**Hand-over after the visit to the serviced-flats operator**

They want a tabletop kitchen assistant robot for their flats: a talking display head that turns all round and nods, on a stand with a clock. Guests cook with wet hands and need recipes, timers and calls without picking up a phone. The operator owns the robots, and its own caretakers repair them. It will take 500 a year.

What they need:

- The head follows a cook round an island as often as they like, always on the same way if need be. It makes a half turn in 2.5 s.
- The face goes from upright to at least 45° back, for seated and standing users.
- The touch picture measures at least 110 mm corner to corner. There is also a camera.
- The clock digits are at least 20 mm tall and stay toward the room wherever the head looks.
- A 4 N press anywhere on the screen neither tips the robot nor moves the head.
- Guests will grab it. A hand at the head's side, crown or chin must stop or turn it with 20 N at most, and do no damage.
- It stays under a shelf at 350 mm in every position. The head sweeps a circle of 230 mm at most, and the foot is at most 180 mm across. Mass is at most 2 kg.
- It runs on their 12 V, 3 A adapters with a 5.5 x 2.1 mm barrel plug, and draws 12 W in ordinary use.
- It takes splashes and daily wiping with a damp cloth.
- It hears a spoken command from 3 m while it plays sound.
- It makes no noise at rest, in rooms up to 30 °C.
- A caretaker swaps a broken screen within 10 minutes, with a screwdriver and no glue.

The maker is a small builder of moulded electronic goods. Slides in its moulds move only along the mould's main axes, and its board line makes rigid boards only.

---

**What a finger and a guest's hand ask**

The 4 N press is worst at the top of the picture with the face upright, about 255 mm above the counter. That is 4 x 0.255 = 1.02 N m of tipping moment. The same press, 61.5 mm above the tilt axis, asks 0.25 N m of the tilt drive, and with the face fully back the head's own weight adds about 0.04 N m. At the picture's side edge it asks 4 x 0.054 = 0.22 N m of the pan. So the joints must hold about 0.29 N m, yet yield to a hand at 20 N.

**A head that turns over a clock that stays**

Turning the whole body would be simpler to seal, but would carry the clock away from the room. So the body stands still and only neck and head turn.

The panel sets the head's size. A 5 inch panel, 120.7 x 75.8 mm, has its corners 71.7 mm from the face's centre, so the face is 146 mm across and the head 154 mm. The camera fits in the segment above the panel and the speaker in the one below.

With the face upright the chin hangs down to 147 mm, about 63 mm ahead of the pan axis. A straight cylinder as wide as the foot, 79 mm in radius and 160 mm high, would stand in its way. A cone of 16° half-angle is only 41 mm in radius at that height. I put the tilt axis 30 mm below the face's middle. An axis through the middle would need a neck 30 mm taller to hold the chin at the same height. The price is a head that is heavy above its axis.

**Staying upright on a small foot**

Without ballast the robot weighs about 1.03 kg. The head's weight, about 42 mm ahead of the pan axis, helps by 0.15 N m, which leaves a support radius of 870 / 10.1 = 86 mm. With 5 mm more to the foot's edge, that makes a 182 mm foot, past the 180 mm limit before any margin. A steel disc of 124 x 6 mm adds 0.57 kg low down. At 1.6 kg, on a rubber ring that supports it to 71 mm, it bears 15.7 x 71 / 255 = 4.4 N even without that help.

A guest's 20 N at the top of the head asks far more: 20 x 0.309 = 6.2 N m, against the 15.7 x 0.071 = 1.1 N m that the weight bears. So a stainless steel strap, 178 x 20 x 2 mm, is screwed through the base into the ballast, and its ends are screwed to the counter on both sides of the foot. An end pulls with 51 N at most, 28 mm from its screw in the ballast. That bends the strap to 51 x 28 / 10 = 143 MPa, below the steel's 210. The gaps in the rubber ring pass both strap and air.

**One drive, used twice**

A 12 V bus servo gives 0.2 N m for good. Directly on the tilt axis that falls short of 0.29 N m. A 20-tooth pinion on a 40-tooth wheel, module 1, gives 0.2 x 2 x 0.9 = 0.36 N m. Pan uses the same servo and pinion. Even with all 0.46 kg of head and neck at 70 mm radius, reaching 90°/s in 0.1 s takes only 0.035 N m. The servo's 65 rpm leaves 195°/s at the neck, so 90°/s is easy.

The pan spindle is aluminium, 20 mm outside, in two 20 x 27 x 4 mm bearings 58.5 mm apart. A 20 N side pull at the crown loads the upper one with about 20 x (165 + 58.5) / 58.5 = 76 N, which is light. The tilt runs in two flanged 12 x 18 x 4 mm bearings in a channel of 2.5 mm aluminium. Servo and bearing seats are reamed in one jig, so one set-up fixes the gear mesh.

**A clutch between servo and guest**

At stall the servo gives 0.9 N m, or 1.62 N m at the joint: 25 N at the chin, 64 mm from the tilt axis. It would also load the nylon teeth to 90 / (6 x 0.32) = 47 MPa, about the yield of wet PA6. Limiting the current doesn't help when a hand drives the gears backwards.

So each pinion is pinched on a steel hub by disc springs, fitted at a height of 0.7 mm, and slips at 210 N x 0.11 x (7 + 3.6) mm = 0.24 N m. That is still above the servo's lasting 0.2 N m. Tooth stress falls to 24.5 / (6 x 0.32) = 13 MPa, and the joint's peak is 0.44 N m. Three springs in series leave 0.6 mm before they are flat, so a swollen pinion doesn't lock the clutch.

A slip upsets the servo's count. A magnet in the pan gear, beyond the clutch, passes a Hall switch once a turn, and an accelerometer in the head reads the tilt. Both restore the count.

**Nine wires through an endless joint**

A cable loop with stops would have to unwind, which the brief rules out. A bought 12-way slip ring stands in the spindle's foot. Six ways carry 12 V and USB, and three serve the tilt servo. The computer sits in the head, so display and camera flexes cross no joint. The wires rise through the hollow spindle and neck, leave through the left trunnion along the tilt axis, and are tied to the head frame.

**A clock and microphones in a sloping wall**

The cone is translucent white polycarbonate, 2.5 mm thick and thinned to 1.2 mm over the clock. Sixty amber LEDs shine through it, each in its own cell of an opaque baffle. The shop makes no flexible boards, so a flat board stands behind each pair of digits, and all the cells run one way so that the baffle leaves its mould.

Two microphones listen through 1.2 mm ports in the cone, far from the speaker. These ports run level because the slides do. The button's and inlet's holes stand square to the wall and are drilled in a jig.

**Making 500 a year**

The visible shells are moulded with their colour and gloss, which spares 500 sets of filling and painting. Shell, neck and face are PC-ABS. The chassis is glass-filled PBT, with bearing and servo seats bored after moulding. Gears are moulded acetal and nylon, and one pinion mould serves both joints. Ballast, counter strap, head frame and small plates are laser-cut; spindle and clutch hubs are turned. Servos, bearings, slip ring, display, camera, speaker and computer module are bought.

**Building it and opening it again**

The pan drive is built into the chassis from above and below, then the cone goes over it. The head frame is built round the neck, the shell is passed over and screwed on, and the head is set on the spindle with two screws. The wires are tied, and main board, body board, base and counter strap follow.

The face comes last. Display, speaker and camera are all on it, and four M3 screws hold it from wells in the shell's back. Service loops let it open by 50° on its left edge to unplug three leads. A caretaker swaps the whole face; the glued panel is changed at the bench.

**Check against the brief**

- Endless turning: met, as the pan has no stops and its wires pass a slip ring, whose life in turns must be asked of its maker. Half turn in 2.5 s: met, about 2.1 s.
- Face upright to 45° back: met, 0 to 53°.
- Picture 110 mm: met, 126 mm. Digits 20 mm: met, 24 mm.
- 4 N press: met for tipping, at 4.4 N. The tilt drive holds 0.36 N m against 0.29, but "doesn't move" is narrowly missed: both joints give by their gears' play, 0.24 mm at 20 mm radius or 0.7°, and by the play inside the servos, still to be measured. Will the operator take this, at least 0.7 mm at the picture's top, or pay for drives without play?
- Hand force 20 N: missed at the crown, and everywhere while the robot stands free: one hand then tips it at about 3 to 9 N, depending on height and direction, mostly before a clutch slips. So the strap must be screwed down, and the operator must agree to two holes in each counter. With the body so held and greased clutches it is met at side and chin, pushed the way they swing and away from the tilt's stops, but a sideways hand at the crown has almost no lever on the pan near 34° back. A touch sensor behind the crown, clear of the antenna, must stop the pan. Its size, its distance from the antenna and its answer to wet hands have to be worked out. The tightest clutch I expect, whose swollen pinion presses each spring to 0.64 mm, slips at 0.30 N m, which is 0.66 N m by hand: 9 N at the side, and 12 N at the chin with the head's weight. A dry clutch could reach 17 N there. With its springs fitted at 0.6 mm, where they press with 279 N, it could reach 22 N. The dry friction is my guess, so a degreased clutch must still be tested. If it passes 20 N, a longer hub must ease its springs. No damage: not shown at the tilt's stops, where no clutch helps and the load on neck and well has to be worked out.
- Height 350 mm: met, 309 mm at the worst tilt. Sweep 230 mm: met, about 200 mm. Foot 180 mm: met, 158 mm, and 178 mm across the counter strap.
- Mass 2 kg: met, 1.66 kg with the counter strap, which leaves 0.34 kg for gaiter, crown sensor and heat spreader.
- 12 V and the plug: met. 3 A: missed with every rail full, at 1.8 for the motors + 1.2 for the head + 0.2 for the body = 3.2 A. The motor rail's limit must come down to 1.5 A. 12 W: to be tested. Computer 4, display 1.2, camera 0.3, clock 2 and body electronics 0.3 W make 9.2 W at 85% conversion, which leaves 2.8 W for sound and servos.
- Splashes and wiping: to be tested. The neck's skirt overlaps the cone's lip by only 0.5 mm, and the crown has open air slots. The overlap must grow, and the slots need a drip shield behind them.
- Voice at 3 m: to be tested. Both microphones face forward, so a cook behind the robot may need a third one at the cone's back.
- Silence at rest: to be tested. There is no fan, but the tilt servo may hum as it holds the head. If so, a spring must balance the head. 30 °C: likely missed, to be tested. I estimate that the head sheds 3 W from the computer for good at 25 °C, so it will slow down under lasting full load. The computer draws 4 W, so it needs an aluminium heat spreader, to be sized for 30 °C.
- Screen swap in 10 minutes: to be tested.
- 500 a year: the processes suit it; not costed.

Trade-offs I accept, but for the second and fourth, which stay open:

- There is no brake, so the head may sink when power goes.
- Near 34° back the head balances and can rock through its gears' 0.7° of play and the servo's own. Whether it needs drives without play is the operator's to say.
- After a slip the pan doesn't know its heading until it passes the Hall switch.
- While its strap isn't screwed to the counter, the base may turn on a slippery one before the pan clutch slips. That waits for leave to drill the counters.

**A head that topples and pinches**

A finger in the open end of the neck's slot, about 25 mm from the tilt axis, can feel 0.52 / 0.025 = 21 N. A soft gaiter must close the slot, with a drag of 0.36 - 0.29 = 0.07 N m at most. Its folds and its fastening to neck and shell have to be worked out, and its drag measured.

The model below still lacks gaiter, crown sensor and heat spreader. All three hold up its release, and so do the motor rail's limit, the splash protection and the operator's answers on the gears' play and on the holes in the counters.

design.py (build123d, millimetres) builds the pieces and their assembly, and ends with product, the parts list, where each made piece names the folder of its shop programs. Its other words: bodies: what moves as one, the first standing still; joins: how the copies of a body hold; joints: a tree, each at 0 in the pose drawn; holds_by: the pair that keeps a setting, or hand, or load; stops: copies that meet at the end of a range; couples: gears, screws, belts and cables; cables: drawn only; order: each copy with the way it comes from, and how far; show: about six seconds of the product at work; in_place: wound, tied or threaded where it sits; yearly: how many are made in a year; spec: the ratings, loads, sizes and flows of such a product; drives: what moves each axis. Part 1 of 2:

FILE: design.py
"""Tabletop kitchen assistant robot: a display head that turns all round and nods on a cone with a clock in its wall."""

from math import acos, asin, atan2, cos, degrees, hypot, pi, radians, sin, sqrt, tan

from build123d import *


body_turn, lean = 17, 43
head_z, face_u = 215, 45  # the face's normal meets the pan axis at this height, and the face lies this far ahead of it
tilt_v, tilt_u = -30, 1  # the tilt axis lies low in the head, so that the chin swings clear in front of the cone
tilt_down, tilt_up = lean, 10  # the face goes from upright to 53 degrees back
cone_wall, head_wall, least_draft, pin_draft = 2.5, 2.2, 0.6, 0.5

# Screws: clearance and pilot holes, and bosses
m2_clear, m25_clear, m3_clear, m3_head, m25_insert, m3_insert, insert_l = 2.4, 2.9, 3.4, 6.4, 3.5, 4, 4
small_pilot, large_pilot, small_clear, large_clear, small_boss_d, large_boss_d = 1.7, 2.3, 2.6, 3.2, 5, 6
seat_play, mould_play, rib_t = 0.02, 0.3, 1.4  # off a shaft in a machined seat, and across a moulded pilot

# Cone
foot_d, crease_z, crease_r, band_z, band_d, cone_angle = 158, 13, 3, 2, 156.5, 16
cone_top, shoulder_r, band_bore = 160, 12, 152.4
lip_bore, lip_d, lip_h = 23, 26, 2.5  # splash lip under the neck
cone_screw_r, pilot_wall, pilot_l = 70.5, 1.5, 5
small_cone_pilot, large_cone_pilot = 1.9, 2.5  # wider than in the other plastics, since polycarbonate cracks

# Microphones: two pinholes in the cone's front, far from the speaker
mic_z, mic_x, mic_hole = 127.5, 16.65, 1.2
mic_seat, mic_gasket, mic_mesh_t = 6.9, (5, 1.6), 0.2  # each level port ends on a flat seat with water-repellent cloth, and rings at 11 kHz
mic_board, mic_port_y, mic_plug_x, mic_rib_x = (39, 13, 0.8), 3.1, 6.6, 10.8
mic_holder_z, mic_holder_t, mic_screws = 117.5, 2.5, [(-29.5, -29.5), (29.5, -29.5)]

# Clock: four digits of 3 x 5 dots that shine through the wall
clock_z, pair_angle, digit_angle, column_step, row_step, dot_d = 69, 19.1, 7.6, 4.2, 5.4, 2.7
clock_wall, clock_field, clock_from, clock_to, clock_ramp = 1.2, 78, 47, 88, 6  # the wall is thinned over the field
clock_board, clock_back, baffle_gap, baffle_end = (31, 42), 6.6, 0.4, 17.5
baffle_half, clock_shift = (39.5, 33.5), 1.2  # all cells run the way the baffle leaves its mould, so each board stands a little outward of its digits
led_h, led_room = 0.8, (2.2, 3.3, 1.4)  # a recess at each cell's mouth clears the LED and its solder
clock_screws, clock_plugs = [(0, -17.5), (0, 17.5)], [(-8.5, -9.5), (8.5, -9.5)]
clock_ear_r, clock_ear_angle, clock_ear_z, clock_ear_t = 57, 47, 66, 3

# Button: a 16 mm panel switch with a lit ring. Heights run along the wall's normal
button_z, bezel_d, ring_d, cap_d, bezel_seat, bezel_top = 28, 17.5, 13, 8.5, -0.6, 0.9
button_thread, button_thread_end, button_back, button_travel = 16, -10, -18, 0.8  # M16 x 1
ring_back, cap_flange, button_nut, button_nut_seat = -3.3, (10.4, 1), (19, 3), -3.4

# Base, ballast and inlet
base_t, base_d, foot_ring_d, foot_ring_w, foot_ring_gap = 3, 151.8, 150, 7, 37
base_top = band_z + base_t
ballast_d, ballast_t, ballast_screw_r, ballast_screw_angles = 124, 6, 32, (90, 200, 340)
ballast_top = base_top + ballast_t
strap, strap_hole, strap_ends, strap_screws = (178, 20, band_z), 4.5, [(-84, 0), (84, 0)], [(-56, 0), (56, 0)]  # runs under the base, through the foot ring's gaps
vent_r, vent_l, vent_angles, slot_w = 65, 5, [middle + 4 * k for middle in (0, 180) for k in range(-8, 9)], 2
jack_z, jack_seat, jack_nut_seat, jack_d, jack_thread, jack_nut = 26, -0.4, -3.1, 10, 8, (13, 4)  # 5.5 x 2.1 barrel socket, M8 x 1
board_t, body_board, body_board_z = 1.6, (80, 48), 40  # the body board hangs under the chassis, its sockets toward the base
body_screws = [(x, y) for x in (-36, 36) for y in (-20, 20)]
body_plugs = {"inlet": (-24, 14.8), "harness": (-3, -5), "tilt": (20.5, 15), "pan": (27, 15), "clock": (22, -19.5), "button": (-1, -19.5), "microphones": (13, 5.5), "home": (1, -12.4)}

# Servos, and greased gears: nylon pinions on acetal wheels
module, pinion_teeth, gear_teeth, sector_teeth, backlash = 1, 20, 40, 9, 0.12
centres, ratio = module * (pinion_teeth + gear_teeth) / 2, gear_teeth / pinion_teeth
pan_gear_w, pinion_w, gear_rim, gear_web, pinion_washer = 8, 6, 2, 2.5, (3.2, 9, 1)
servo_nose, servo_tail, servo_w, servo_h, servo_pilot, servo_shaft_d, servo_boss_h = 9.5, 24.5, 20, 23, (10, 2.8), 8, 5
servo_holes, servo_thread = [(x, y) for x in (-7.5, 22.5) for y in (-8, 8)], 7
servo_socket, servo_socket_x = (4.2, 10, 5), 6  # in the case's back, for a 3-way JST EH plug
spline_d, spline_root, spline_teeth, spline_h, spline_play = 5.9, 5.4, 25, 4.5, 0.02  # the 25T servo spline
servo_rated, mesh_efficiency = 0.2, 0.9  # N m

# Slip clutches, alike on pan and tilt: disc springs pinch each pinion on its hub, so that no stall or hand strips a tooth and the head cannot crush a finger
hub_flange, hub_d, clutch_shim, clutch_spring, clutch_h = (17, 1), 11, (11, 17, 0.5), (7.2, 14, 0.5), 0.7  # DIN 2093 B 14, pressed from 0.9 to 0.7
clutch_force, clutch_friction, clutch_radii = 210, 0.11, (7, 3.6)  # N; greased; mean radii on the flange and under the washer
clutch_slip = clutch_force * clutch_friction * sum(clutch_radii) / 1000  # N m
clutch_discs = 3  # in series, so that a thick or swollen pinion doesn't press them flat
clutch_stack = clutch_discs * clutch_h
hub_l = hub_flange[1] + pinion_w + clutch_shim[2] + clutch_stack

# Chassis; its feet stand unevenly, so that cone and base go on one way only
chassis_wall, platform_z, platform_d, skirt_angle, arch_w, arch_top = 2.5, 47.5, 99, 5, 44, 35
deck_z, turret, turret_y, turret_r, turret_draft = 86, (62, 73), 7, 17, 1.5
foot_angles, foot_t, foot_end, foot_screw_r, foot_boss_h, foot_rib_h = (50, 130, 225, 315), 2.5, 74.5, 57, 9, 18
deck_under, cone_boss_z = deck_z - chassis_wall, ballast_top + foot_t

# Pan joint
pan_z, pan_bearing, tube_d, tube_bore, gusset = 146, (20, 27, 4), 31, 25.6, (25.5, 26)  # 6704; the gussets' reach and height
pan_seat = pan_bearing[1] - 0.04  # a light press fit; the preload keeps both rings on their shoulders
wave_h, gear_hub_d, gear_h, gear_bore = 1, 27, 12, 20.05
gear_z, gear_face_z = deck_under - wave_h - gear_h, deck_z - servo_boss_h - pan_gear_w
spindle_d, spindle_seat = 19.98, 20.01  # the lower bearing slides under its spring, and the upper one is pressed on
spindle_head_d, spindle_bore, spindle_top, spindle_end, spindle_flat = 22, 12, 174, gear_z - 3.5, 9.75
key_w, key_l, key_seat, key_way = 3, 10, 1.8, 11.4  # DIN 6885
key_z = gear_z + gear_h / 2
pan_clip = (19.3, 22.6, 0.6)  # light retaining ring for a 20 mm shaft: groove, outside, thickness

# Slip ring in the spindle's foot, and the Hall switch that finds the body's front
ring_plate, ring_plate_z, ring_plate_screws = (57, 26, 3), 64.5, [(-25, 0), (25, 0)]
slip_ring, slip_flange, slip_rotor, slip_screw_r, slip_screw_angles = (12.5, 21), (24, 2), (5, 6), 9.3, (90, 210, 330)
slip_room, sleeve_d, sleeve_h, sleeve_bore = 14, 14.2, 5, 4.8
slip_room_top = ring_plate_z - ring_plate[2] + slip_ring[1] + slip_rotor[1]  # the sleeve stops on this step, level with the rotor's end
hall, hall_y, hall_screws, magnet, magnet_r = (25.5, 11, 3), -16.5, [(-9, 0), (9, 0)], (3, 3), 15.1

# Neck: an elbow in two halves that ends in a ball
neck_d, neck_wall, neck_bend_r, neck_gap, skirt_bore, tongue = 30, 2.2, 17, 2, 27, (1, 1.2)
neck_end, socket_mouth, socket_rib, socket_block = cone_top + neck_gap, cone_top + lip_h + neck_gap, 2.4, 11
neck_screw_z, neck_screw_seat, joint_screw_s, joint_screw_r, joint_boss_d, joint_floor = 168.7, 12.8, 12, 9.6, 7.2, 2
tilt_bearing, tilt_flange, trunnion_shoulder, trunnion_bore = (12, 18, 4), (19.5, 0.8), 14, 8  # F6701
square, square_r, square_l, sector_hub_d, sector_floor, sector_turn = 8, 1, 5.5, 14, 2, 18
tilt_clip = (11.84, 20, 0.4)  # push-on retainer for a 12 mm shaft

# Head, along x, v (up the face) and u (out of the face)
head_d, rim_r, face_d, face_t = 154, 2, 146, 2
ball_r, rim_taper = 52, 28  # a bowl with a round back
well_play, well_wall, well_over = 0.6, 1.8, 1  # the neck swings in a well, whose ends stop it just past the range
screen, screen_v, screen_corner, screen_bevel = (108, 65), -1, 1, 0.8
camera_v, camera_hole, dish_d, dish_depth = 43, 7.2, 20, 0.8
grille_v, grille_step, grille_w, grille_slots = -51.5, 3.6, 2, (15, 22, 25, 25, 22, 15)

# Head frame, a channel of sheet that carries the tilt bearings and the servo
frame_t, frame_bend_r, frame_u, frame_from, frame_to, cheek_in, cheek_r = 2.5, 2.5, -16, -8, 36, 19.2, 12.5
cheek_out = cheek_in + frame_t
bearing_face, sector_x = cheek_out + tilt_flange[1], cheek_in + servo_boss_h + hub_flange[1]
tilt_seat, cheek_slot = tilt_bearing[1] - 0.02, tilt_bearing[0] + 0.6  # a press fit, and the slot that the neck's trunnions go in by
frame_screws, frame_pegs, peg_d = [(-10.5, -2), (-10.5, 30.5), (10.5, 30.5)], [(8, 0), (0, 22)], 3
tie_post_w, tie_room, tie_w, tie_t, tie_v, tie_u = 6, 3.2, 2.5, 1, -12, 4

# Inside the head
rim_play, tape_t, face_rim, foam_t, foam_fitted = 0.3, 0.5, (1.3, 2.2), 1.5, 1
display, display_border = (120.7, 75.8, 4), 3.5  # the trade size of a 5 inch panel; its narrow border lies toward the speaker
display_v = screen_v - screen[1] / 2 - display_border + display[1] / 2
wall_u = face_u - face_t
display_back = wall_u - tape_t - display[2]
carrier_u = display_back - foam_fitted
display_pad, display_pad_x, clamp_t, clamp_ear, clamp_screws = (8, 60), 54, 2, (18, 32), [(10, -12), (10, 12)]
driver_board, flex_socket, flex_clip, clip_slot, clip_x = (60, 18, 1.2), (6, 16, 2), (8, 16, 3), 1.2, -38
speaker_d, speaker_v, speaker_rim, speaker_mesh, mesh_v = 28, -54.5, 2.5, (31, 0.3), -53.5
cup_u, cup_floor_d, cup_wall, ear_t, cup_screws, cup_lead = 30, 24.5, 1.5, 2, [(-19, 0), (19, 0)], (-7, 4)
camera_board, camera_screws, camera_block, camera_barrel = (24, 13, 1), [(-9, 0), (9, 0)], (8.5, 8.5, 3.5), (6.5, 7)
camera_window, camera_aperture, camera_ledge = (7, 0.5), 5, 1
window_u = face_u - dish_depth - camera_window[1]
camera_u = window_u - camera_ledge - foam_fitted - camera_barrel[1]
face_screw_r, face_screw_angles, face_boss_d, face_screw_grip = 66, (55, 125, 225, 315), 9.4, 2.2  # uneven, so that the face goes in one way only
main_board, main_v, main_u = (88, 52), -2, 22
main_screws = [(x, y) for x in (-40.5, 40.5) for y in (-22.5, 22.5)]
main_plugs = {"harness": (-15, -2), "speaker": (-33, -21), "display": (-39.5, -8), "camera": (-39.5, 10.2)}
driver_v, camera_lane, speaker_lane, flex_w = main_v + main_plugs["display"][1], main_v + main_plugs["camera"][1], -27, 11.5  # the three leads to the face lie side by side at its left
arm_module, module_y, module_holes = (55, 40, 1.2), 5.5, [(x, y) for x in (-24, 24) for y in (-16.5, 16.5)]  # Compute Module 4
module_chip, module_chip_at, module_sink, module_aerial = (15, 15, 2.4), (2, 0), (38, 30, 5), (-23, 8)
module_socket, module_plug, module_sockets = (22.6, 3.4, 1.4), (21.5, 1.8, 1.1), [(2.5, -16.96), (2.5, 16.96)]  # Hirose DF40, 100 ways
module_stack, spacer_d, spacer_spigot, spacer_hole = 1.5, 4.35, (2.8, 1.4), 3  # soldered spacers as high as the mated sockets
module_u = main_u + board_t + module_stack
head_vent_r, head_vent_l, head_vent_angles = 53, 10, [*range(66, 115, 6), *range(222, 241, 6), *range(300, 319, 6)]  # air rises through the head from the chin's sides to the crown
antenna, antenna_u = (24, 8, 0.3), 28


def polar(r, angle):
    return r * cos(radians(angle)), r * sin(radians(angle))


def circle_of(r, angles):
    return [polar(r, a) for a in angles]


def in_front(r, angles):
    """Places at these angles from the body's front."""
    return circle_of(r, [a - 90 for a in angles])


def moved(spots, dx=0, dy=0):
    return [(x + dx, y + dy) for x, y in spots]


def cone_r(z):
    return foot_d / 2 - (z - crease_z) * tan(radians(cone_angle))


def inner_r(z, thickness=cone_wall):
    return cone_r(z) - thickness / cos(radians(cone_angle))


def on_cone(z):
    """The plane that touches the cone's front at this height."""
    return Plane((0, -cone_r(z), z), x_dir=(1, 0, 0), z_dir=(0, *polar(1, 180 - cone_angle)))


def radial(angle, z):
    """An upright plane through the pan axis whose normal points outward at this angle."""
    return Plane((0, 0, z), x_dir=(*polar(1, angle + 90), 0), z_dir=(*polar(1, angle), 0))


# Frames of the links, and planes in them
BODY, HEAD = Rot(0, 0, body_turn), Pos(0, 0, head_z) * Rot(90 - lean, 0, 0)
BUTTON, INLET = on_cone(button_z), Plane(Rot(0, 0, 180) * on_cone(jack_z).location)
CLOCKS = [Plane(Rot(0, 0, side * pair_angle) * on_cone(clock_z).offset(-clock_back).location * Pos(side * clock_shift, 0)) for side in (-1, 1)]  # hours, minutes
MICS = Plane(on_cone(mic_z).offset(-mic_seat - foam_fitted - mic_mesh_t).location * Pos(0, mic_seat * tan(radians(cone_angle)) - mic_port_y))  # the board's outer face
pan_servo_x = (servo_nose - servo_tail) / 2
PAN_SERVO = Plane((pan_servo_x, sqrt(centres**2 - pan_servo_x**2), deck_z), x_dir=(1, 0, 0), z_dir=(0, 0, -1))
SIDE = Plane((0, tilt_v, tilt_u), x_dir=(0, 1, 0), z_dir=(1, 0, 0))  # in the head: across the tilt axis, x up the face and y out of it
TILT_SERVO = Plane(SIDE.location * Pos(centres, 0, cheek_in))
_, tilt_y, tilt_z = (HEAD * SIDE.location).position
neck_angle = degrees(atan2(-tilt_y - neck_bend_r, tilt_z - neck_end) + asin(neck_bend_r / hypot(tilt_y + neck_bend_r, tilt_z - neck_end)))  # from the plumb line
NECK = Plane((0, tilt_y, tilt_z), x_dir=(0, *polar(1, neck_angle - 90)), z_dir=(1, 0, 0))  # across the tilt axis, x down the neck
SECTOR = Plane(HEAD * SIDE.location * Rot(0, 0, sector_turn))
well_angle, well_half = 90 - lean - neck_angle + (tilt_down - tilt_up) / 2, (tilt_down + tilt_up) / 2 + well_over
WELL = Plane(SIDE.origin, x_dir=(1, 0, 0), z_dir=(0, *polar(1, -90 - well_angle)))  # in the head: its normal is the neck in the middle of its swing
cone_screws, foot_screws, ballast_screws = circle_of(cone_screw_r, foot_angles), circle_of(foot_screw_r, foot_angles), circle_of(ballast_screw_r, ballast_screw_angles)
clock_ears, mic_ports = in_front(clock_ear_r, (-clock_ear_angle, clock_ear_angle)), [(-mic_x, mic_port_y), (mic_x, mic_port_y)]
slip_screws, face_screws = circle_of(slip_screw_r, slip_screw_angles), circle_of(face_screw_r, face_screw_angles)
joint_screws = [(joint_screw_s, -joint_screw_r), (joint_screw_s, joint_screw_r)]


def minute_dots(inset=0):
    """Each dot of the minutes, this deep under the cone's skin: column by column from the left, top row first."""
    angles = [pair_angle + digit * digit_angle + column * column_step for digit in (-1, 1) for column in (-1, 0, 1)]
    out, up = polar(inset, cone_angle)
    return [Vector(*polar(cone_r(z) - out, angle - 90), z - up) for angle in angles for z in [clock_z + row * row_step for row in (2, 1, 0, -1, -2)]]


def clock_dots():
    """Their places on a clock board."""
    return [(round(spot.X + clock_shift, 2), round(spot.Y, 2)) for spot in map(CLOCKS[1].to_local_coords, minute_dots())]


# Features that many pieces share
def boss(d, start, end, spots=((0, 0),), on=Plane.XY, mode=Mode.ADD):
    with BuildSketch(on.offset(start)) as sketch:
        with Locations(*spots):
            Circle(d / 2)
    extrude(sketch.sketch, amount=end - start, dir=on.z_dir, mode=mode)


def hole(d, start, end, spots=((0, 0),), on=Plane.XY):
    boss(d, start, end, spots, on, Mode.SUBTRACT)


def lead_in(d, *mouths, size=0.4):
    """A chamfer at each mouth of a bore; the planes' normals point into it."""
    with Locations(*mouths):
        Cone(d / 2 + size, d / 2 - size, 2 * size, align=(Align.CENTER, Align.CENTER, Align.MIN), mode=Mode.SUBTRACT)


def pad(size, start, end, spots=((0, 0),), on=Plane.XY, r=0, mode=Mode.ADD):
    with BuildSketch(on.offset(start)) as sketch:
        with Locations(*spots):
            RectangleRounded(size[0], size[1], r) if r else Rectangle(size[0], size[1])
    extrude(sketch.sketch, amount=end - start, dir=on.z_dir, mode=mode)


def pocket(size, start, end, spots=((0, 0),), on=Plane.XY, r=0):
    pad(size, start, end, spots, on, r, Mode.SUBTRACT)


def prism(outline, start, end, on=Plane.XY, r=0, mode=Mode.ADD):
    with BuildSketch(on.offset(start)) as sketch:
        Polygon(*outline, align=None)
        if r:
            fillet(sketch.vertices(), r)
    extrude(sketch.sketch, amount=end - start, dir=on.z_dir, mode=mode)


def turned(outline, mode=Mode.ADD):
    """Revolves an outline of (radius, z) about z."""
    with BuildSketch(Plane.XZ) as sketch:
        Polygon(*outline, align=None)
    revolve(sketch.sketch, Axis.Z, mode=mode)


def post(d, tip, root, spots=((0, 0),), on=Plane.XY, draft=least_draft, mode=Mode.ADD):
    """A moulded boss or hole: d across at its tip, it grows by its draft toward its root."""
    radii = d / 2, d / 2 + abs(root - tip) * tan(radians(draft))
    with Locations(*[on.location * Pos(x, y, (tip + root) / 2) for x, y in spots]):
        Cone(*(radii if tip < root else radii[::-1]), abs(root - tip), mode=mode)


def cored(d, mouth, floor, spots=((0, 0),), on=Plane.XY):
    """A moulded hole, d across at its mouth, that narrows by its pin's draft."""
    post(d - 2 * abs(floor - mouth) * tan(radians(pin_draft)), floor, mouth, spots, on, pin_draft, Mode.SUBTRACT)


def blade(size, tip, root, spots=((0, 0),), on=Plane.XY, r=0, draft=least_draft, mode=Mode.ADD):
    """A moulded rib, block or slot: of this size at its tip, it grows by its draft toward its root."""
    for spot in spots:
        ends = []
        for level, more in ((tip, 0), (root, abs(root - tip) * tan(radians(draft)))):
            with BuildSketch(on.offset(level), mode=Mode.PRIVATE) as end:
                with Locations(spot):
                    RectangleRounded(size[0] + 2 * more, size[1] + 2 * more, r + more) if r else Rectangle(size[0] + 2 * more, size[1] + 2 * more)
            ends.append(end.sketch)
        loft(ends, ruled=True, mode=mode)


def toward(spot):
    """The level plane whose x points from the axis to this place."""
    return Plane((0, 0, 0), x_dir=(*spot, 0), z_dir=(0, 0, 1))


def wall_bosses(spots, d, bore, tip, root, reach, depth):
    """Cored bosses that stand in a moulded shell from tip to root, each tied by a rib to the wall beside it; the shell's room trims them."""
    with BuildPart() as bosses:
        post(d, tip, root, spots)
        for spot in spots:
            blade((reach, rib_t - 0.3), tip + (1 if root > tip else -1), root, [(hypot(*spot) + reach / 2, 0)], toward(spot))
        cored(bore, tip, tip + (depth if root > tip else -depth), spots)
    return bosses.part


def gear_sketch(teeth):
    """Involute teeth of 20 degrees, the first along x."""
    pitch_r = module * teeth / 2
    base_r, tip_r, root_r = pitch_r * cos(radians(20)), pitch_r + module, pitch_r - 1.25 * module
    involute = lambda r: tan(acos(base_r / r)) - acos(base_r / r)
    half = lambda r: degrees((pi * module / 2 - backlash) / 2 / pitch_r + involute(pitch_r) - involute(max(r, base_r)))
    with BuildSketch() as sketch:
        with BuildLine():
            for middle in [k * 360 / teeth for k in range(teeth)]:
                for side in (-1, 1):
                    ThreePointArc(*[polar(r, middle + side * half(r)) for r in (base_r, pitch_r, tip_r)])
                    Line(*[polar(r, middle + side * half(r)) for r in (root_r, base_r)])
                RadiusArc(polar(tip_r, middle + half(tip_r)), polar(tip_r, middle - half(tip_r)), tip_r)
                RadiusArc(polar(root_r, middle + 360 / teeth - half(root_r)), polar(root_r, middle + half(root_r)), root_r)
        make_face()
    return sketch.sketch


def spline_outline(play=0):
    return [polar((spline_root if k % 2 else spline_d) / 2 + play, k * 180 / spline_teeth) for k in range(2 * spline_teeth)]


# The body
def flat_seat(plane, depth, low, high, left, right):
    """Leaves a flat on the cone's inside, at this depth under a plane that touches the cone; above it the wall runs out with draft."""
    side = Plane(plane.origin, x_dir=plane.y_dir, z_dir=plane.x_dir)
    prism([(low, 0), (low, -depth), (high, -depth), (high + depth / tan(radians(cone_angle - 2)), 0)], left, right, side, mode=Mode.SUBTRACT)


panel_holes = [(BUTTON, bezel_d + 0.2, bezel_seat, button_thread + 0.2, button_nut_seat), (INLET, jack_d + 0.4, jack_seat, jack_thread + 0.2, jack_nut_seat)]


def make_cone_shell(drilled=True):
    under_top, band_top = cone_top - cone_wall, crease_z + 0.6
    pilot_r, pilot_end = (tube_d + mould_play) / 2, pan_z - pilot_l
    with BuildPart() as room:
        with BuildSketch(Plane.XZ) as section:
            Polygon((0, band_z), (band_bore / 2 + 0.1, band_z), (inner_r(band_top + 0.6), band_top + 0.6), (inner_r(under_top), under_top), (lip_bore / 2 + 0.1, under_top),
                    (lip_bore / 2, cone_top + lip_h), (0, cone_top + lip_h), align=None)
            fillet(section.vertices().sort_by_distance((inner_r(under_top), under_top))[0], shoulder_r - cone_wall)
        revolve(axis=Axis.Z)
        # The thin field for the clock, with a ramp above and below
        with BuildSketch(Plane.XZ.rotated((0, 0, -90 - clock_field / 2))):
            Polygon((inner_r(clock_from, clock_wall), clock_from), (inner_r(clock_to, clock_wall), clock_to), (inner_r(clock_to + 2 * clock_ramp, 2 * cone_wall - clock_wall), clock_to + 2 * clock_ramp),
                    (inner_r(clock_from, 4 * cone_wall), clock_from), (inner_r(clock_from - 2 * clock_ramp, 2 * cone_wall - clock_wall), clock_from - 2 * clock_ramp), align=None)
        revolve(axis=Axis.Z, revolution_arc=clock_field)
        # What stands on the wall is left out of the room: the pilot that centres the top on the chassis, bosses for chassis, clock and microphones, and flat seats
        turned([(pilot_r - 0.2, under_top), (pilot_r + 0.05, pilot_end + 0.5), (pilot_r + 0.5, pilot_end), (pilot_r + pilot_wall, pilot_end), (pilot_r + pilot_wall + 0.2, under_top)], Mode.SUBTRACT)
        add(wall_bosses(cone_screws, large_boss_d, large_cone_pilot, cone_boss_z, cone_boss_z + 34, 8, 22), mode=Mode.SUBTRACT)
        for spots, z in ((clock_ears, clock_ear_z), (mic_screws, mic_holder_z)):
            add(wall_bosses(spots, small_boss_d, small_cone_pilot, z, z + 28, 7, 16), mode=Mode.SUBTRACT)
        flat_seat(BUTTON, -button_nut_seat, -11.5, 11.2, -14, 14)
        flat_seat(INLET, -jack_nut_seat, -8, 8, -12, 12)
        for left, right in ((-mic_x - 5, 2.8 - mic_x), (mic_x - 2.8, mic_x + 5)):
            flat_seat(on_cone(mic_z), mic_seat, -1, 5, left, right)
    with BuildPart() as part:
        with BuildSketch(Plane.XZ) as section:
            Polygon((0, band_z), (band_d / 2, band_z), (foot_d / 2, crease_z), (cone_r(cone_top), cone_top), (lip_d / 2, cone_top), (lip_d / 2, cone_top + lip_h), (0, cone_top + lip_h), align=None)
            for corner, r in (((cone_r(cone_top), cone_top), shoulder_r), ((foot_d / 2, crease_z), crease_r), ((band_d / 2, band_z), 1)):
                fillet(section.vertices().sort_by_distance(corner)[0], r)
        revolve(axis=Axis.Z)
        add(room.part, mode=Mode.SUBTRACT)
        hole(mic_hole, cone_r(mic_z) - 9, foot_d / 2, [(-mic_x, 0), (mic_x, 0)], radial(-90, mic_z))
        # A flat seat and a hole for the button, and for the inlet at the back
        for plane, seat_d, seat, d, back in panel_holes:
            post(seat_d, seat, 1, on=plane, draft=cone_angle + 1, mode=Mode.SUBTRACT)
            if drilled:
                hole(d, back, 0, on=plane)
    return part.part


def make_base_plate():
    with BuildPart() as part:
        boss(base_d, band_z, base_top)
        chamfer(part.edges().group_by(Axis.Z)[-1], 0.8)
        # Two ribs locate the ballast
        for middle in (90, 270):
            with BuildSketch(Plane.XY.offset(base_top)):
                SlotArc(Edge.make_circle((ballast_d + 2 * mould_play + rib_t) / 2, start_angle=middle - 50, end_angle=middle + 50), rib_t)
            extrude(amount=2.5)
        hole(m3_head, band_z, base_top, foot_screws)
        hole(m3_clear, band_z, base_top, strap_screws)
        with Locations(*[Pos(x, y, band_z) * Rot(180, 0, 0) for x, y in ballast_screws]):
            CounterSinkHole(m3_clear / 2, 3.36, base_t, 90)
        with BuildSketch(Plane.XY.offset(band_z)):
            with Locations(*[Rot(0, 0, angle) * Pos(vent_r, 0) for angle in vent_angles]):
                SlotOverall(vent_l, slot_w)
        extrude(amount=base_t, mode=Mode.SUBTRACT)
    return part.part


def make_foot_ring():
    # Half the ring; the two gaps between the halves let air reach the vents, and pass the counter strap
    with BuildPart() as part:
        with BuildSketch():
            SlotArc(Edge.make_circle((foot_ring_d - foot_ring_w) / 2, start_angle=foot_ring_gap / 2, end_angle=180 - foot_ring_gap / 2), foot_ring_w)
        extrude(amount=band_z)
    return part.part


def make_ballast():
    with BuildPart() as part:
        boss(ballast_d, 0, ballast_t)
        hole(m3_clear, 0, ballast_t, foot_screws)
        hole(3, 0, ballast_t, ballast_screws + strap_screws)  # M3
    return part.part


def make_counter_strap():
    # Ties the ballast to the counter, so that a guest's hand doesn't tip the robot; each end takes a 4 mm screw
    length, width, t = strap
    with BuildPart() as part:
        pad((length, width), 0, t, r=4)
        hole(strap_hole, 0, t, strap_ends)
        with Locations(*[Pos(x, y, 0) * Rot(180, 0, 0) for x, y in strap_screws]):
            CounterSinkHole(m3_clear / 2, 3.36, t, 90)
    return part.part


def chassis_body(inset=0):
    """The skirt with its platform and the turret with its deck, inset from their skin."""
    with BuildPart() as body:
        post(platform_d - 2 * inset + 2 * inset * tan(radians(skirt_angle)), platform_z - inset, ballast_top, draft=skirt_angle)
        if inset:
            fillet(body.edges().group_by(Axis.Z)[-1], chassis_wall / 2)
        blade([side - 2 * inset for side in turret], deck_z - inset, platform_z - inset, [(0, turret_y)], r=turret_r - inset, draft=turret_draft)
        fillet(body.edges().group_by(Axis.Z)[-1], 1.5 * chassis_wall - inset)
        if not inset:
            fillet(body.faces().filter_by(Plane.XY).sort_by(Axis.Z)[1].inner_wires()[0].edges(), chassis_wall / 2)
    return body.part


def make_chassis(stock=0):
    # stock is left in the seats of bearings and servo, which are bored after moulding
    platform_under, foot_gap, seat_top = platform_z - chassis_wall, large_boss_d + 2 * mould_play, pan_z - pan_bearing[2]
    with BuildPart() as room:
        add(chassis_body(chassis_wall))
        add(wall_bosses(ring_plate_screws, large_boss_d, large_pilot, ring_plate_z, deck_under, 7, deck_under - ring_plate_z), mode=Mode.SUBTRACT)
        post(small_boss_d, body_board_z, platform_under, body_screws, mode=Mode.SUBTRACT)
    with BuildPart() as foot:
        # A foot's two ribs make a radial slot for the cone's boss, which so centres the cone whatever its shrinkage
        pad((foot_end - platform_d / 2, foot_gap + 2 * rib_t + 0.8), ballast_top, cone_boss_z, [((foot_end + platform_d / 2) / 2, 0)], r=2)
        blade((cone_screw_r - platform_d / 2 + 2, rib_t), cone_boss_z + foot_rib_h, cone_boss_z, [((cone_screw_r + platform_d / 2 + 2) / 2, side * (foot_gap + rib_t + 0.4) / 2) for side in (-1, 1)])
        prism([(platform_d / 2, cone_boss_z + foot_rib_h + 1), (cone_screw_r - 3, cone_boss_z + 3), (foot_end, cone_boss_z + 1.5), (foot_end, platform_z)], -foot_gap, foot_gap, Plane.XZ, mode=Mode.SUBTRACT)
        post(foot_gap + 0.8, ballast_top + foot_boss_h, cone_boss_z, [(foot_screw_r, 0)])
    with BuildPart() as gussets:
        for angle in (0, 180, 270):
            blade((gusset[0] - tube_bore / 2, rib_t), deck_z + gusset[1], deck_z, [((gusset[0] + tube_bore / 2) / 2, 0)], toward(polar(1, angle)))
        turned([(0, deck_z), (gusset[0] - 0.5, deck_z), (gusset[0] - 0.5, deck_z + 1), (tube_d / 2, deck_z + gusset[1] - 1), (0, deck_z + gusset[1] - 1)], Mode.INTERSECT)
    with BuildPart() as part:
        add(chassis_body())
        with Locations(*[Rot(0, 0, angle) for angle in foot_angles]):
            add(foot.part)
        post(tube_d, pan_z, deck_z)
        add(gussets.part)
        add(room.part, mode=Mode.SUBTRACT)
        # Four arches pass the leads and the air
        for angle in range(0, 360, 90):
            with BuildSketch(radial(angle, 0).offset(platform_d / 2 - 10)) as arch:
                Polygon((-arch_w / 2, ballast_top), (arch_w / 2, ballast_top), (arch_w / 2 - 3, arch_top), (3 - arch_w / 2, arch_top), align=None)
                fillet(arch.vertices().group_by(Axis.Y)[-1], 6)
            extrude(amount=15, mode=Mode.SUBTRACT)
        # Both bearing seats and the servo's seat lie in one piece, which sets the mesh
        post(tube_bore - 2 * (seat_top - deck_under - pan_bearing[2]) * tan(radians(least_draft)), seat_top, deck_under + pan_bearing[2], mode=Mode.SUBTRACT)
        for z in (deck_under, seat_top):
            hole(pan_seat - 2 * stock, z, z + pan_bearing[2])
        lead_in(pan_seat, Plane.XY.offset(deck_under), Plane((0, 0, pan_z), z_dir=(0, 0, -1)))
        hole(servo_pilot[0] - stock, 0, chassis_wall, on=PAN_SERVO)
        lead_in(servo_pilot[0], PAN_SERVO, size=0.3)
        hole(m2_clear, 0, chassis_wall, servo_holes, PAN_SERVO)
        hole(small_pilot, body_board_z, platform_z, body_screws)
        hole(large_pilot, ballast_top, ballast_top + foot_boss_h, foot_screws)
        hole(large_clear, ballast_top, cone_boss_z, cone_screws)
    return part.part


def baffle_ear(side):
    """The outline of an ear, from the baffle's end out round its screw."""
    seat = cone_r(clock_ear_z - clock_ear_t) - clock_back / cos(radians(cone_angle))
    turn = Rot(0, 0, side * pair_angle)
    root = [(turn * Pos(side * x, -y)).position for x, y in ((baffle_end, seat), (baffle_end - 1, seat), (baffle_end - 1, seat + 1.8))]
    rim = [polar(clock_ear_r + out, side * (clock_ear_angle + on) - 90) for out, on in ((3.5, -9), (3.5, 2.5), (2, 4), (-2, 4), (-3.5, 2.5), (-3.5, -3))]
    return [(spot.X, spot.Y) for spot in root] + rim


def baffle_block():
    """A block that follows the wall, with a flat seat for each board and an ear at each end."""
    face, (low, high) = lambda z: (inner_r(z, clock_wall + baffle_gap), z), baffle_half
    with BuildPart() as block:
        for plane in CLOCKS:
            pad((3 * baffle_end, clock_board[1] + 8), 0, clock_back, on=plane)
        turned([(0, clock_from), face(clock_from), face(clock_to), (0, clock_to)], Mode.INTERSECT)
        prism([(-low, -30), (low, -30), (high, 30), (-high, 30)], -30, 0, on_cone(clock_z), mode=Mode.INTERSECT)
        for side in (-1, 1):
            prism(baffle_ear(side), clock_ear_z - clock_ear_t, clock_ear_z)
    return block.part


def make_clock_baffle(drilled=True):
    front, cell_l = on_cone(clock_z), clock_back + 1
    leds = [front.to_local_coords(CLOCKS[1].from_local_coords((x, y, led_h / 2))) for x, y in clock_dots()]
    with BuildPart() as recess:
        blade(led_room, led_room[2] - led_h / 2, -led_room[2], r=0.5)
    with BuildPart() as part:
        add(baffle_block())
        with Locations(*[front.location * Pos(side * spot.X, spot.Y, spot.Z + 1) for spot in map(front.to_local_coords, minute_dots(clock_wall + baffle_gap)) for side in (-1, 1)]):
            Cone(dot_d / 2 + cell_l * tan(radians(least_draft)), dot_d / 2, cell_l, align=(Align.CENTER, Align.CENTER, Align.MAX), mode=Mode.SUBTRACT)
        with Locations(*[front.location * Pos(side * spot.X, spot.Y, spot.Z) for spot in leds for side in (-1, 1)]):
            add(recess.part, mode=Mode.SUBTRACT)
        if drilled:
            for plane in CLOCKS:
                hole(small_pilot, 0, clock_back, clock_screws, plane)
            hole(small_clear, clock_ear_z - clock_ear_t, clock_ear_z, clock_ears)
    return part.part


def make_clock_board():
    with BuildPart() as part:
        pad(clock_board, 0, board_t, r=2)
        hole(small_clear, 0, board_t, clock_screws)
    return part.part


def make_microphone_holder(drilled=True):
    # A bar with a post and two ribs for the board; screwed up into the cone, it wedges the gaskets on to their seats
    seat, (end, bar_y), under = MICS.offset(-mic_board[2]), mic_screws[1], mic_holder_z - mic_holder_t
    top, front = mic_holder_z + mic_board[1] - 2, seat.from_local_coords((0, -mic_board[1] / 2)).Y - 2
    with BuildPart() as part:
        for x, width in ((0, 4.2), (-mic_rib_x, rib_t), (mic_rib_x, rib_t)):
            blade((width, bar_y - front), top, mic_holder_z, [(x, (bar_y + front) / 2)])
        split(bisect_by=seat, keep=Keep.BOTTOM)
        with BuildSketch(Plane.XY.offset(under)):
            with Locations((0, bar_y)):
                SlotCenterToCenter(2 * end, 7)
            with Locations((0, (bar_y + front) / 2)):
                RectangleRounded(2 * mic_rib_x + 5, bar_y - front, 2)
        extrude(amount=mic_holder_t)
        hole(small_clear, under, mic_holder_z, mic_screws)
        if drilled:
            hole(small_pilot, -12, 0, on=seat)
    return part.part


def make_microphone_board():
    with BuildPart() as part:
        pad(mic_board, 0, mic_board[2], r=3)
        hole(small_clear, 0, mic_board[2])
        hole(0.5, 0, mic_board[2], mic_ports)
    return part.part


def make_microphone_mesh():
    with BuildPart() as part:
        boss(mic_gasket[0], 0, mic_mesh_t)
    return part.part


def make_microphone_gasket():
    with BuildPart() as part:
        boss(mic_gasket[0], 0, foam_t)
        hole(mic_gasket[1], 0, foam_t)
    return part.part


def make_body_board():
    with BuildPart() as part:
        pad(body_board, 0, board_t, r=3)
        hole(small_clear, 0, board_t, body_screws)
    return part.part


# The pan joint. Outlines of turned pieces run from the free end toward the chuck
spindle_outside = [(spindle_d / 2 - 0.5, spindle_end), (spindle_d / 2, spindle_end + 0.5), (spindle_d / 2, pan_z - pan_bearing[2] - 1), (spindle_seat / 2, pan_z - pan_bearing[2]), (spindle_seat / 2, pan_z),
                   (spindle_head_d / 2, pan_z), (spindle_head_d / 2, spindle_top - 0.5), (spindle_head_d / 2 - 0.5, spindle_top)]
groove_play, bore_chamfer = 0.1, 0.5


def make_spindle():
    r, room_r = spindle_bore / 2, slip_room / 2
    with BuildPart() as part:
        turned(spindle_outside + [(r + bore_chamfer, spindle_top), (r, spindle_top - bore_chamfer), (r, slip_room_top + 1), (room_r, slip_room_top), (room_r, spindle_end + bore_chamfer), (room_r + bore_chamfer, spindle_end)])
        with BuildSketch(Plane.XY.offset(gear_z)):
            Circle(spindle_d)
            Circle(pan_clip[0] / 2, mode=Mode.SUBTRACT)
        extrude(amount=-pan_clip[2] - groove_play, mode=Mode.SUBTRACT)
        with BuildSketch(radial(0, key_z).offset(pan_bearing[0] / 2 - key_seat)):
            SlotOverall(key_l, key_w, rotation=90)
        extrude(amount=key_w, mode=Mode.SUBTRACT)
        # The flat that clocks the neck and carries the pan torque
        pocket((spindle_head_d, spindle_head_d), socket_mouth - 0.5, spindle_top, [(spindle_flat + spindle_head_d / 2, 0)])
        hole(2.5, -spindle_head_d, spindle_head_d, on=radial(0, neck_screw_z))  # M2.5
    return part.part


def ring_groove(inside, outside, mouth, floor):
    """Cores a wheel out between its hub and its rim."""
    taper = abs(floor - mouth) * tan(radians(1.5))
    turned([(inside / 2, mouth), (inside / 2 + taper, floor), (outside / 2 - taper, floor), (outside / 2, mouth)], Mode.SUBTRACT)


def rim_bore(teeth):
    return module * (teeth - 2.5) - 2 * gear_rim


def make_pan_gear():
    low = gear_face_z - gear_z
    high, web = low + pan_gear_w, low + (pan_gear_w - gear_web) / 2
    with BuildPart() as part:
        extrude(Pos(0, 0, low) * gear_sketch(gear_teeth), amount=pan_gear_w)
        boss(gear_hub_d, 0, gear_h)
        ring_groove(gear_hub_d, rim_bore(gear_teeth), low, web)
        ring_groove(gear_hub_d, rim_bore(gear_teeth), high, web + gear_web)
        boss(magnet[0] + 2.6, low, web, [(0, -magnet_r)])
        hole(magnet[0] - 0.08, low, low + magnet[1], [(0, -magnet_r)])
        hole(gear_bore, 0, gear_h)
        lead_in(gear_bore, Plane((0, 0, gear_h), z_dir=(0, 0, -1)), size=0.3)
        pocket((key_way, key_w), 0, gear_h, [(key_way / 2, 0)])
    return part.part


def make_slip_ring_plate():
    width, depth, t = ring_plate
    with BuildPart() as part:
        with BuildSketch() as outline:
            Rectangle(width, depth)
            with Locations((0, hall_y)):
                Rectangle(hall[0] + 2, hall[1] + 2)
            fillet(outline.vertices(), 3)
        extrude(amount=t)
        hole(slip_ring[0] + 0.3, 0, t)
        hole(large_clear, 0, t, ring_plate_screws)
        hole(2, 0, t, slip_screws + moved(hall_screws, dy=hall_y))  # M2
    return part.part


def make_rotor_sleeve():
    # A soft coupling: the spindle turns the slip ring's rotor by it, so that no lead carries torque
    with BuildPart() as part:
        boss(sleeve_d, 0, sleeve_h)
        hole(sleeve_bore, 0, sleeve_h)
    return part.part


# The slip clutches
def make_pinion():
    # One moulding serves pan and tilt
    with BuildPart() as part:
        extrude(gear_sketch(pinion_teeth), amount=pinion_w)
        hole(hub_d + 0.05, 0, pinion_w)
    return part.part


hub_r, hub_nose_r, hub_step = hub_d / 2 - seat_play, clutch_spring[0] / 2 - 0.03, hub_l - clutch_stack - 0.15
hub_outside = [(hub_nose_r, hub_l), (hub_nose_r, hub_step), (hub_r - 0.2, hub_step), (hub_r, hub_step - 0.2), (hub_r, hub_flange[1]), (hub_flange[0] / 2, hub_flange[1]), (hub_flange[0] / 2, 0)]


def make_clutch_hub():
    # The pinion's washer seats on the hub's nose, which so sets the springs' height
    with BuildPart() as part:
        turned(hub_outside + [(0, 0), (0, hub_l)])
        prism(spline_outline(spline_play), 0, hub_l, mode=Mode.SUBTRACT)
    return part.part


# The tilt joint
def square_drive(play, tip, root, on=Plane.XY, mode=Mode.ADD):
    """The square between neck and sector, which tapers by its draft."""
    blade((square + play, square + play), tip, root, on=on, r=square_r, mode=mode)


sector_top = sector_x + pinion_w


def make_tilt_sector():
    # Built along the tilt axis, from the neck's middle. Its hub clamps the right bearing's inner ring
    half, tip_r, web = sector_teeth * 180 / gear_teeth, module * (gear_teeth / 2 + 1), sector_top - gear_web
    with BuildPart() as part:
        extrude(Pos(0, 0, sector_x) * gear_sketch(gear_teeth), amount=pinion_w)
        prism([polar(sector_hub_d / 2 - 1, -110), polar(tip_r - 2.25 * module - 0.5, -half), polar(2 * tip_r, -half), polar(2 * tip_r, half), polar(tip_r - 2.25 * module - 0.5, half), polar(sector_hub_d / 2 - 1, 110)],
              sector_x, sector_top, mode=Mode.INTERSECT)
        ring_groove(sector_hub_d - 1, rim_bore(gear_teeth), sector_x, web)
        post(sector_hub_d, bearing_face, sector_top)
        square_drive(0.02, sector_top - sector_floor, bearing_face, mode=Mode.SUBTRACT)
        hole(large_clear, bearing_face, sector_top)
    return part.part


# The neck
def neck_body(inset=0):
    """The elbow, inset from its skin: a bend from the pan axis, then straight on to a ball about the tilt axis."""
    r = neck_d / 2 - inset
    straight = sqrt(hypot(tilt_y + neck_bend_r, tilt_z - neck_end) ** 2 - neck_bend_r**2)
    with BuildPart() as body:
        with BuildSketch(Plane((0, 0, neck_end), x_dir=(0, 1, 0), z_dir=(0, 0, 1))):
            Circle(r)
        revolve(axis=Axis((0, -neck_bend_r, neck_end), (1, 0, 0)), revolution_arc=neck_angle)
        with BuildSketch(NECK):
            with BuildLine():
                CenterArc((0, 0), r, 90, 90)
                Polyline((-r, 0), (straight, 0), (straight, r), (0, r))
            make_face()
        revolve(axis=Axis(NECK.origin, NECK.x_dir))
    return body.part


def neck_half(side):
    """What both halves share: the shell, the socket for the spindle, the bosses that join them and the trunnion's shoulder. side: 1 is the right half."""
    out = radial(90 - 90 * side, 0)
    with BuildPart() as room:
        add(neck_body(neck_wall))
        # Two ribs and a block between them grip the spindle; the upper rib stands on its end
        for low, high in ((socket_mouth, socket_mouth + socket_rib), (spindle_top - socket_rib, spindle_top + 1.5)):
            blade((2 * neck_d, high - low), -side, side * neck_d / 2, [(0, (low + high) / 2)], Plane.YZ, mode=Mode.SUBTRACT)
        blade((socket_block, spindle_top - socket_mouth - 2), 0, neck_d / 2, [(0, (socket_mouth + spindle_top) / 2)], out, mode=Mode.SUBTRACT)
        post(joint_boss_d, -side * 0.01, side * neck_d / 2, joint_screws, NECK, mode=Mode.SUBTRACT)
    drafted = lambda x, z, rise: Plane((side * x, 0, z), z_dir=(-side * rise * sin(radians(least_draft)), 0, cos(radians(least_draft))))
    with BuildPart() as socket:
        with BuildSketch(Plane.XY.offset(socket_mouth - 1)):
            Circle(spindle_head_d / 2 + seat_play)
            with Locations((spindle_flat + seat_play, 0)):
                Rectangle(spindle_head_d, spindle_head_d, align=(Align.MIN, Align.CENTER), mode=Mode.SUBTRACT)
        extrude(amount=spindle_top - socket_mouth + 2)
        split(bisect_by=drafted(spindle_head_d / 2, spindle_top, -1), keep=Keep.BOTTOM)
    with BuildPart() as half:
        add(neck_body())
        post(trunnion_shoulder, side * (bearing_face - tilt_bearing[2]), 0, on=NECK)
        add(room.part, mode=Mode.SUBTRACT)
        split(bisect_by=out)
        split(bisect_by=drafted(0, neck_end + 0.05, 1))
        add(socket.part, mode=Mode.SUBTRACT)
        hole(spindle_bore + 2, spindle_top, spindle_top + 2)
        hole(skirt_bore, neck_end, socket_mouth - 0.3)
        hole(m25_clear, 0, neck_d / 2, [(0, neck_screw_z)], out)
        hole(5.4, neck_screw_seat, neck_d, [(0, neck_screw_z)], out)
    return half.part


def seam(outside, height):
    """The tongue or the groove that runs along the halves' seam, above the socket."""
    with BuildPart() as band:
        add(neck_body(neck_wall - outside))
        add(neck_body(neck_wall + (outside - tongue[0])), mode=Mode.SUBTRACT)
        pad((4 * neck_d, 2 * neck_d), -height, 0, [(0, spindle_top + 3 + neck_d)], Plane.YZ, mode=Mode.INTERSECT)
        hole(joint_boss_d + 1.5 - 5 * (outside - tongue[0]), -height, 0, joint_screws, NECK)
    return band.part


journal_d, journal_from, journal_to = tilt_bearing[0] - 0.04, bearing_face - tilt_bearing[2], bearing_face - 1.1  # beyond its straight seat, each trunnion has draft


def make_right_neck():
    # Its trunnion ends in the square that holds the sector
    with BuildPart() as part:
        add(neck_half(1))
        add(seam(*tongue))
        boss(journal_d, journal_from, journal_to, on=NECK)
        post(journal_d - 0.4, bearing_face - 0.2, journal_to, on=NECK, draft=10)
        square_drive(0, bearing_face + square_l, bearing_face - 0.2, Plane(NECK.origin, SECTOR.x_dir, NECK.z_dir))
        post(trunnion_bore - 1, bearing_face - 2.5, 0, on=NECK, mode=Mode.SUBTRACT)
        cored(large_pilot, bearing_face + square_l, journal_from, on=NECK)
        cored(small_pilot, 0, 7, joint_screws, NECK)
    return part.part


trunnion_end = bearing_face + 2.5


def make_left_neck():
    # The harness leaves through its hollow trunnion
    with BuildPart() as part:
        add(neck_half(-1))
        add(seam(tongue[0] + 0.1, tongue[1] + 0.2), mode=Mode.SUBTRACT)
        boss(journal_d, -journal_from, -journal_to, on=NECK)
        post(journal_d - 0.12, 0.5 - trunnion_end, -journal_to, on=NECK, draft=1)
        post(journal_d - 1.12, -trunnion_end, 0.5 - trunnion_end, on=NECK, draft=45)
        post(trunnion_bore, -trunnion_end, 0, on=NECK, mode=Mode.SUBTRACT)
        hole(small_clear, 0, -joint_floor, joint_screws, NECK)
        post(4.6, -joint_floor, -neck_d / 2, joint_screws, NECK, mode=Mode.SUBTRACT)
    return part.part


# The head
brim = Vector(head_d / 2 - rim_r, face_u - rim_r) + Vector(polar(rim_r, -rim_taper))
ball_u = brim.Y - (brim.X - ball_r / cos(radians(rim_taper))) / tan(radians(rim_taper))


def bowl(inset=0):
    """The head, inset from its skin: the ball at the back and the flank that runs out of it to the rim."""
    r = ball_r - inset
    joint = Vector(0, ball_u) + Vector(polar(r, -rim_taper))
    with BuildPart() as body:
        with BuildSketch(Plane.XZ):
            with BuildLine():
                CenterArc((0, ball_u), r, -90, 90 - rim_taper)
                if inset:
                    Polyline(joint, (joint.X + (face_u - joint.Y) * tan(radians(rim_taper)), face_u), (0, face_u), (0, ball_u - r))
                else:
                    Line(joint, brim)
                    CenterArc((head_d / 2 - rim_r, face_u - rim_r), rim_r, -rim_taper, 90 + rim_taper)
                    Polyline((head_d / 2 - rim_r, face_u), (0, face_u), (0, ball_u - r))
            make_face()
        revolve(axis=Axis.Z)
    return body.part


def well(more=0):
    """The room that the neck sweeps behind the tilt axis, grown by this much."""
    r, ends = neck_d / 2 + well_play + more, []
    for s in (0, ball_r + 10):
        with BuildSketch(WELL.offset(s)) as end:
            SlotOverall(2 * (r / cos(radians(well_half)) + s * tan(radians(well_half))), 2 * (r + s * tan(radians(1))), rotation=90)
        ends.append(end.sketch)
    with BuildPart() as body:
        loft(ends, ruled=True)
    return body.part


def trunnion_notches():
    r, start = trunnion_shoulder / 2 + 1, neck_d / 2 - 2
    with BuildPart() as notches:
        for side in (-1, 1):
            with BuildSketch(SIDE.offset(side * start)) as notch:
                Circle(r)
                Polygon((-r, 0), (r, 0), (r + 1, r), (-r - 1, r), align=None)
            extrude(notch.sketch, amount=side * (cheek_in - start), dir=(1, 0, 0))
    return notches.part

def make_head_shell():
    back, main_bosses = ball_u - ball_r, moved(main_screws, dy=main_v)
    with BuildPart() as room:
        add(bowl(head_wall))
        turned([(0, back), (face_d / 2 + rim_play - (face_u - back) * tan(radians(least_draft)), back), (face_d / 2 + rim_play, face_u), (0, face_u)], Mode.INTERSECT)
        # What stands on the wall is left out of the room: the neck's well, and the bosses for frame, main board and face
        add(well(well_wall), mode=Mode.SUBTRACT)
        post(large_boss_d, frame_u, back, frame_screws, mode=Mode.SUBTRACT)
        post(peg_d, frame_u + frame_t - 0.2, back, frame_pegs, mode=Mode.SUBTRACT)
        add(wall_bosses(main_bosses, 2 * m25_insert, m25_insert, main_u, main_u - 46, 22, 36), mode=Mode.SUBTRACT)
        post(face_boss_d, carrier_u, 0, face_screws, mode=Mode.SUBTRACT)
    with BuildPart() as part:
        add(bowl())
        add(room.part, mode=Mode.SUBTRACT)
        add(well(), mode=Mode.SUBTRACT)
        add(trunnion_notches(), mode=Mode.SUBTRACT)
        cored(large_pilot, frame_u, frame_u - 12, frame_screws)
        # Four wells in the back for the face's screws, and the vents
        post(m3_head, carrier_u - face_screw_grip, 0, face_screws, mode=Mode.SUBTRACT)
        hole(m3_clear, carrier_u - face_screw_grip, carrier_u, face_screws)
        flank_u = lambda r: brim.Y - (brim.X - r) / tan(radians(rim_taper))
        for angle in head_vent_angles:
            blade((head_vent_l, slot_w - 0.3), flank_u(head_vent_r + head_vent_l / 2) + 6, flank_u(head_vent_r - head_vent_l / 2) - 3, [(head_vent_r, 0)], toward(polar(1, angle)), r=0.7, mode=Mode.SUBTRACT)
    return part.part


cheek_root = frame_u + frame_t + frame_bend_r - tilt_u  # where the cheeks leave their bends, from the tilt axis


def cheek_outline(side, stock=0):
    """A cheek with its holes, from the tilt axis: the right one carries the servo, the left one the harness's tie. stock is left in its seats for the reamer."""
    start, end, edge = frame_from - tilt_v, frame_to - tilt_v, tie_u - tilt_u + tie_post_w / 2
    front = [(centres + servo_tail + 3, cheek_r), (0, cheek_r)] if side > 0 else [(tie_v - tilt_v + 12, cheek_root + 9), (tie_v - tilt_v + 4, edge), (tie_v - tilt_v - 4, edge), polar(cheek_r, 60)]
    with BuildSketch() as cheek:
        Circle(cheek_r)
        Polygon((0, cheek_root), (end, cheek_root), (end, cheek_root + 9), *front, align=None)
        with Locations((0, cheek_root)):
            Rectangle(2 * end, cheek_r, align=(Align.CENTER, Align.MAX), mode=Mode.SUBTRACT)
        with Locations((0, cheek_root)):
            Rectangle(2 * start, 2, mode=Mode.SUBTRACT)
        Circle(tilt_seat / 2 - stock, mode=Mode.SUBTRACT)
        Rectangle(cheek_slot, 2 * cheek_r, align=(Align.CENTER, Align.MAX), mode=Mode.SUBTRACT)
        if side > 0:
            with Locations((centres, 0)):
                Circle(servo_pilot[0] / 2 - stock, mode=Mode.SUBTRACT)
                with Locations(*servo_holes):
                    Circle(m2_clear / 2, mode=Mode.SUBTRACT)
        else:
            with Locations((tie_v - tilt_v, edge - tie_post_w - frame_t / 2)):
                SlotCenterToCenter(tie_w + 0.5, frame_t, mode=Mode.SUBTRACT)
    return cheek.sketch


def make_head_frame():
    inside, outside = frame_u + frame_t, frame_bend_r + frame_t
    with BuildPart() as part:
        with BuildSketch(Plane.XZ.offset(-frame_to)):
            with Locations((0, frame_u)):
                RectangleRounded(2 * cheek_out, 4 * outside, outside, align=(Align.CENTER, Align.MIN))
            with Locations((0, inside)):
                RectangleRounded(2 * cheek_in, 4 * outside, frame_bend_r, align=(Align.CENTER, Align.MIN), mode=Mode.SUBTRACT)
            with Locations((0, frame_u)):
                Rectangle(4 * cheek_out, outside, align=(Align.CENTER, Align.MIN), mode=Mode.INTERSECT)
        extrude(amount=frame_to - frame_from)
        for side in (-1, 1):
            extrude(SIDE.offset(side * cheek_in) * cheek_outline(side), amount=side * frame_t, dir=(1, 0, 0))
        hole(large_clear, frame_u, inside, frame_screws)
        hole(peg_d + mould_play, frame_u, inside, frame_pegs)
    return part.part


mesh_u = wall_u - speaker_mesh[1]
speaker_u = mesh_u - foam_fitted - speaker_rim
grille = [(grille_v + (k - (len(grille_slots) - 1) / 2) * grille_step, length) for k, length in enumerate(grille_slots)]
clamp_holes = [(side * (display_pad_x + x), display_v + v) for side in (1, -1) for x, v in clamp_screws]


def make_face_carrier():
    # The black face. Display, speaker and camera are screwed against its wall from behind, so that no glue bears their gaskets' force
    fence_x, fence_v = (display[0] + 0.8 + rib_t) / 2, (display[1] + 0.8 + rib_t) / 2
    with BuildPart() as part:
        boss(face_d, wall_u, face_u)
        # The window's edge is bevelled, so that a cloth wipes the screen out to its corners
        pocket(screen, wall_u, face_u, [(0, screen_v)], r=screen_corner)
        chamfer(part.faces().sort_by(Axis.Z)[-1].inner_wires()[0].edges(), screen_bevel)
        with BuildSketch(Plane.XY.offset(wall_u)):
            for v, length in grille:
                with Locations((0, v)):
                    SlotOverall(length, grille_w)
        extrude(amount=face_t, mode=Mode.SUBTRACT)
        # On the back: a rim, fences round the display, and bosses
        turned([(face_d / 2, wall_u), (face_d / 2 - 0.3, wall_u - face_rim[1]), (face_d / 2 - face_rim[0] + 0.05, wall_u - face_rim[1]), (face_d / 2 - face_rim[0], wall_u)])
        pad((rib_t, 16), wall_u - 3, wall_u, [(side * fence_x, display_v) for side in (-1, 1)])
        pad((30, rib_t), wall_u - 3, wall_u, [(x, display_v + side * fence_v) for x in (-39, 39) for side in (-1, 1)])
        boss(camera_block[0] + 1, window_u - camera_ledge, wall_u, [(0, camera_v)])
        for d, bore, tip, spots in ((small_boss_d - 0.6, small_pilot, camera_u, moved(camera_screws, dy=camera_v)), (small_boss_d - 0.6, small_pilot, carrier_u, clamp_holes + moved(cup_screws, dy=speaker_v)),
                                    (2 * m3_insert, m3_insert, carrier_u, face_screws)):
            post(d, tip, wall_u, spots)
            cored(bore, tip, wall_u, spots)
        with Locations((0, camera_v, face_u)):
            Cone(camera_hole / 2, dish_d / 2, dish_depth, align=(Align.CENTER, Align.CENTER, Align.MAX), mode=Mode.SUBTRACT)
        hole(camera_hole, window_u, face_u, [(0, camera_v)])
        hole(camera_aperture, carrier_u, window_u, [(0, camera_v)])
    return part.part


def make_display_clamp():
    # A bar that carries the pad, and an ear that is screwed to the face beside the display
    with BuildPart() as part:
        pad((display_pad[0] + 2, display_pad[1] + 2), 0, clamp_t, r=2)
        pad(clamp_ear, 0, clamp_t, [((clamp_ear[0] - display_pad[0]) / 2, 0)], r=3)
        hole(small_clear, 0, clamp_t, clamp_screws)
    return part.part


def make_speaker_cup():
    # Closes the speaker's back and presses it on to its gasket
    r, rim, floor, top = speaker_d / 2, speaker_mesh[0] / 2, cup_floor_d / 2, speaker_u + 1.3
    with BuildPart() as part:
        turned([(0, cup_u), (floor, cup_u), (r - 0.25, carrier_u), (rim, carrier_u), (rim, top), (0, top)])
        with BuildSketch(Plane.XY.offset(carrier_u)):
            SlotCenterToCenter(cup_screws[1][0] - cup_screws[0][0], 7)
        extrude(amount=-ear_t)
        turned([(0, cup_u + cup_wall), (floor + 0.3 - cup_wall, cup_u + cup_wall), (r - cup_wall, speaker_u), (r + 0.3, speaker_u), (r + 0.3, top), (0, top)], Mode.SUBTRACT)
        fillet(part.faces().filter_by(Plane.XY).sort_by(Axis.Z)[1].edges(), cup_wall / 2)
        hole(2.5, cup_u, cup_u + cup_wall, [cup_lead])  # for the speaker's lead, which is sealed in with silicone
        hole(small_clear, cup_u, carrier_u, cup_screws)
    return part.part


def make_main_board():
    with BuildPart() as part:
        pad(main_board, 0, board_t, r=3)
        hole(2.7, 0, board_t, main_screws)  # for M2.5
        hole(spacer_hole, 0, board_t, moved(module_holes, dy=module_y))
    return part.part


def make_display_tape():
    # Seals the window all round; the clamps keep it pressed
    with BuildPart() as part:
        pad(display, 0, tape_t, r=1)
        pocket((screen[0] + 0.6, screen[1] + 0.6), 0, tape_t, [(0, screen_v - display_v)], r=screen_corner)
    return part.part


def make_display_pad():
    with BuildPart() as part:
        pad(display_pad, 0, foam_t, r=1)
    return part.part


speaker_gasket, camera_gasket = (speaker_d, speaker_d - 4), (8, camera_aperture)


def make_speaker_gasket():
    with BuildPart() as part:
        boss(speaker_gasket[0], 0, foam_t)
        hole(speaker_gasket[1], 0, foam_t)
    return part.part


def make_camera_gasket():
    with BuildPart() as part:
        boss(camera_gasket[0], 0, foam_t)
        hole(camera_gasket[1], 0, foam_t)
    return part.part
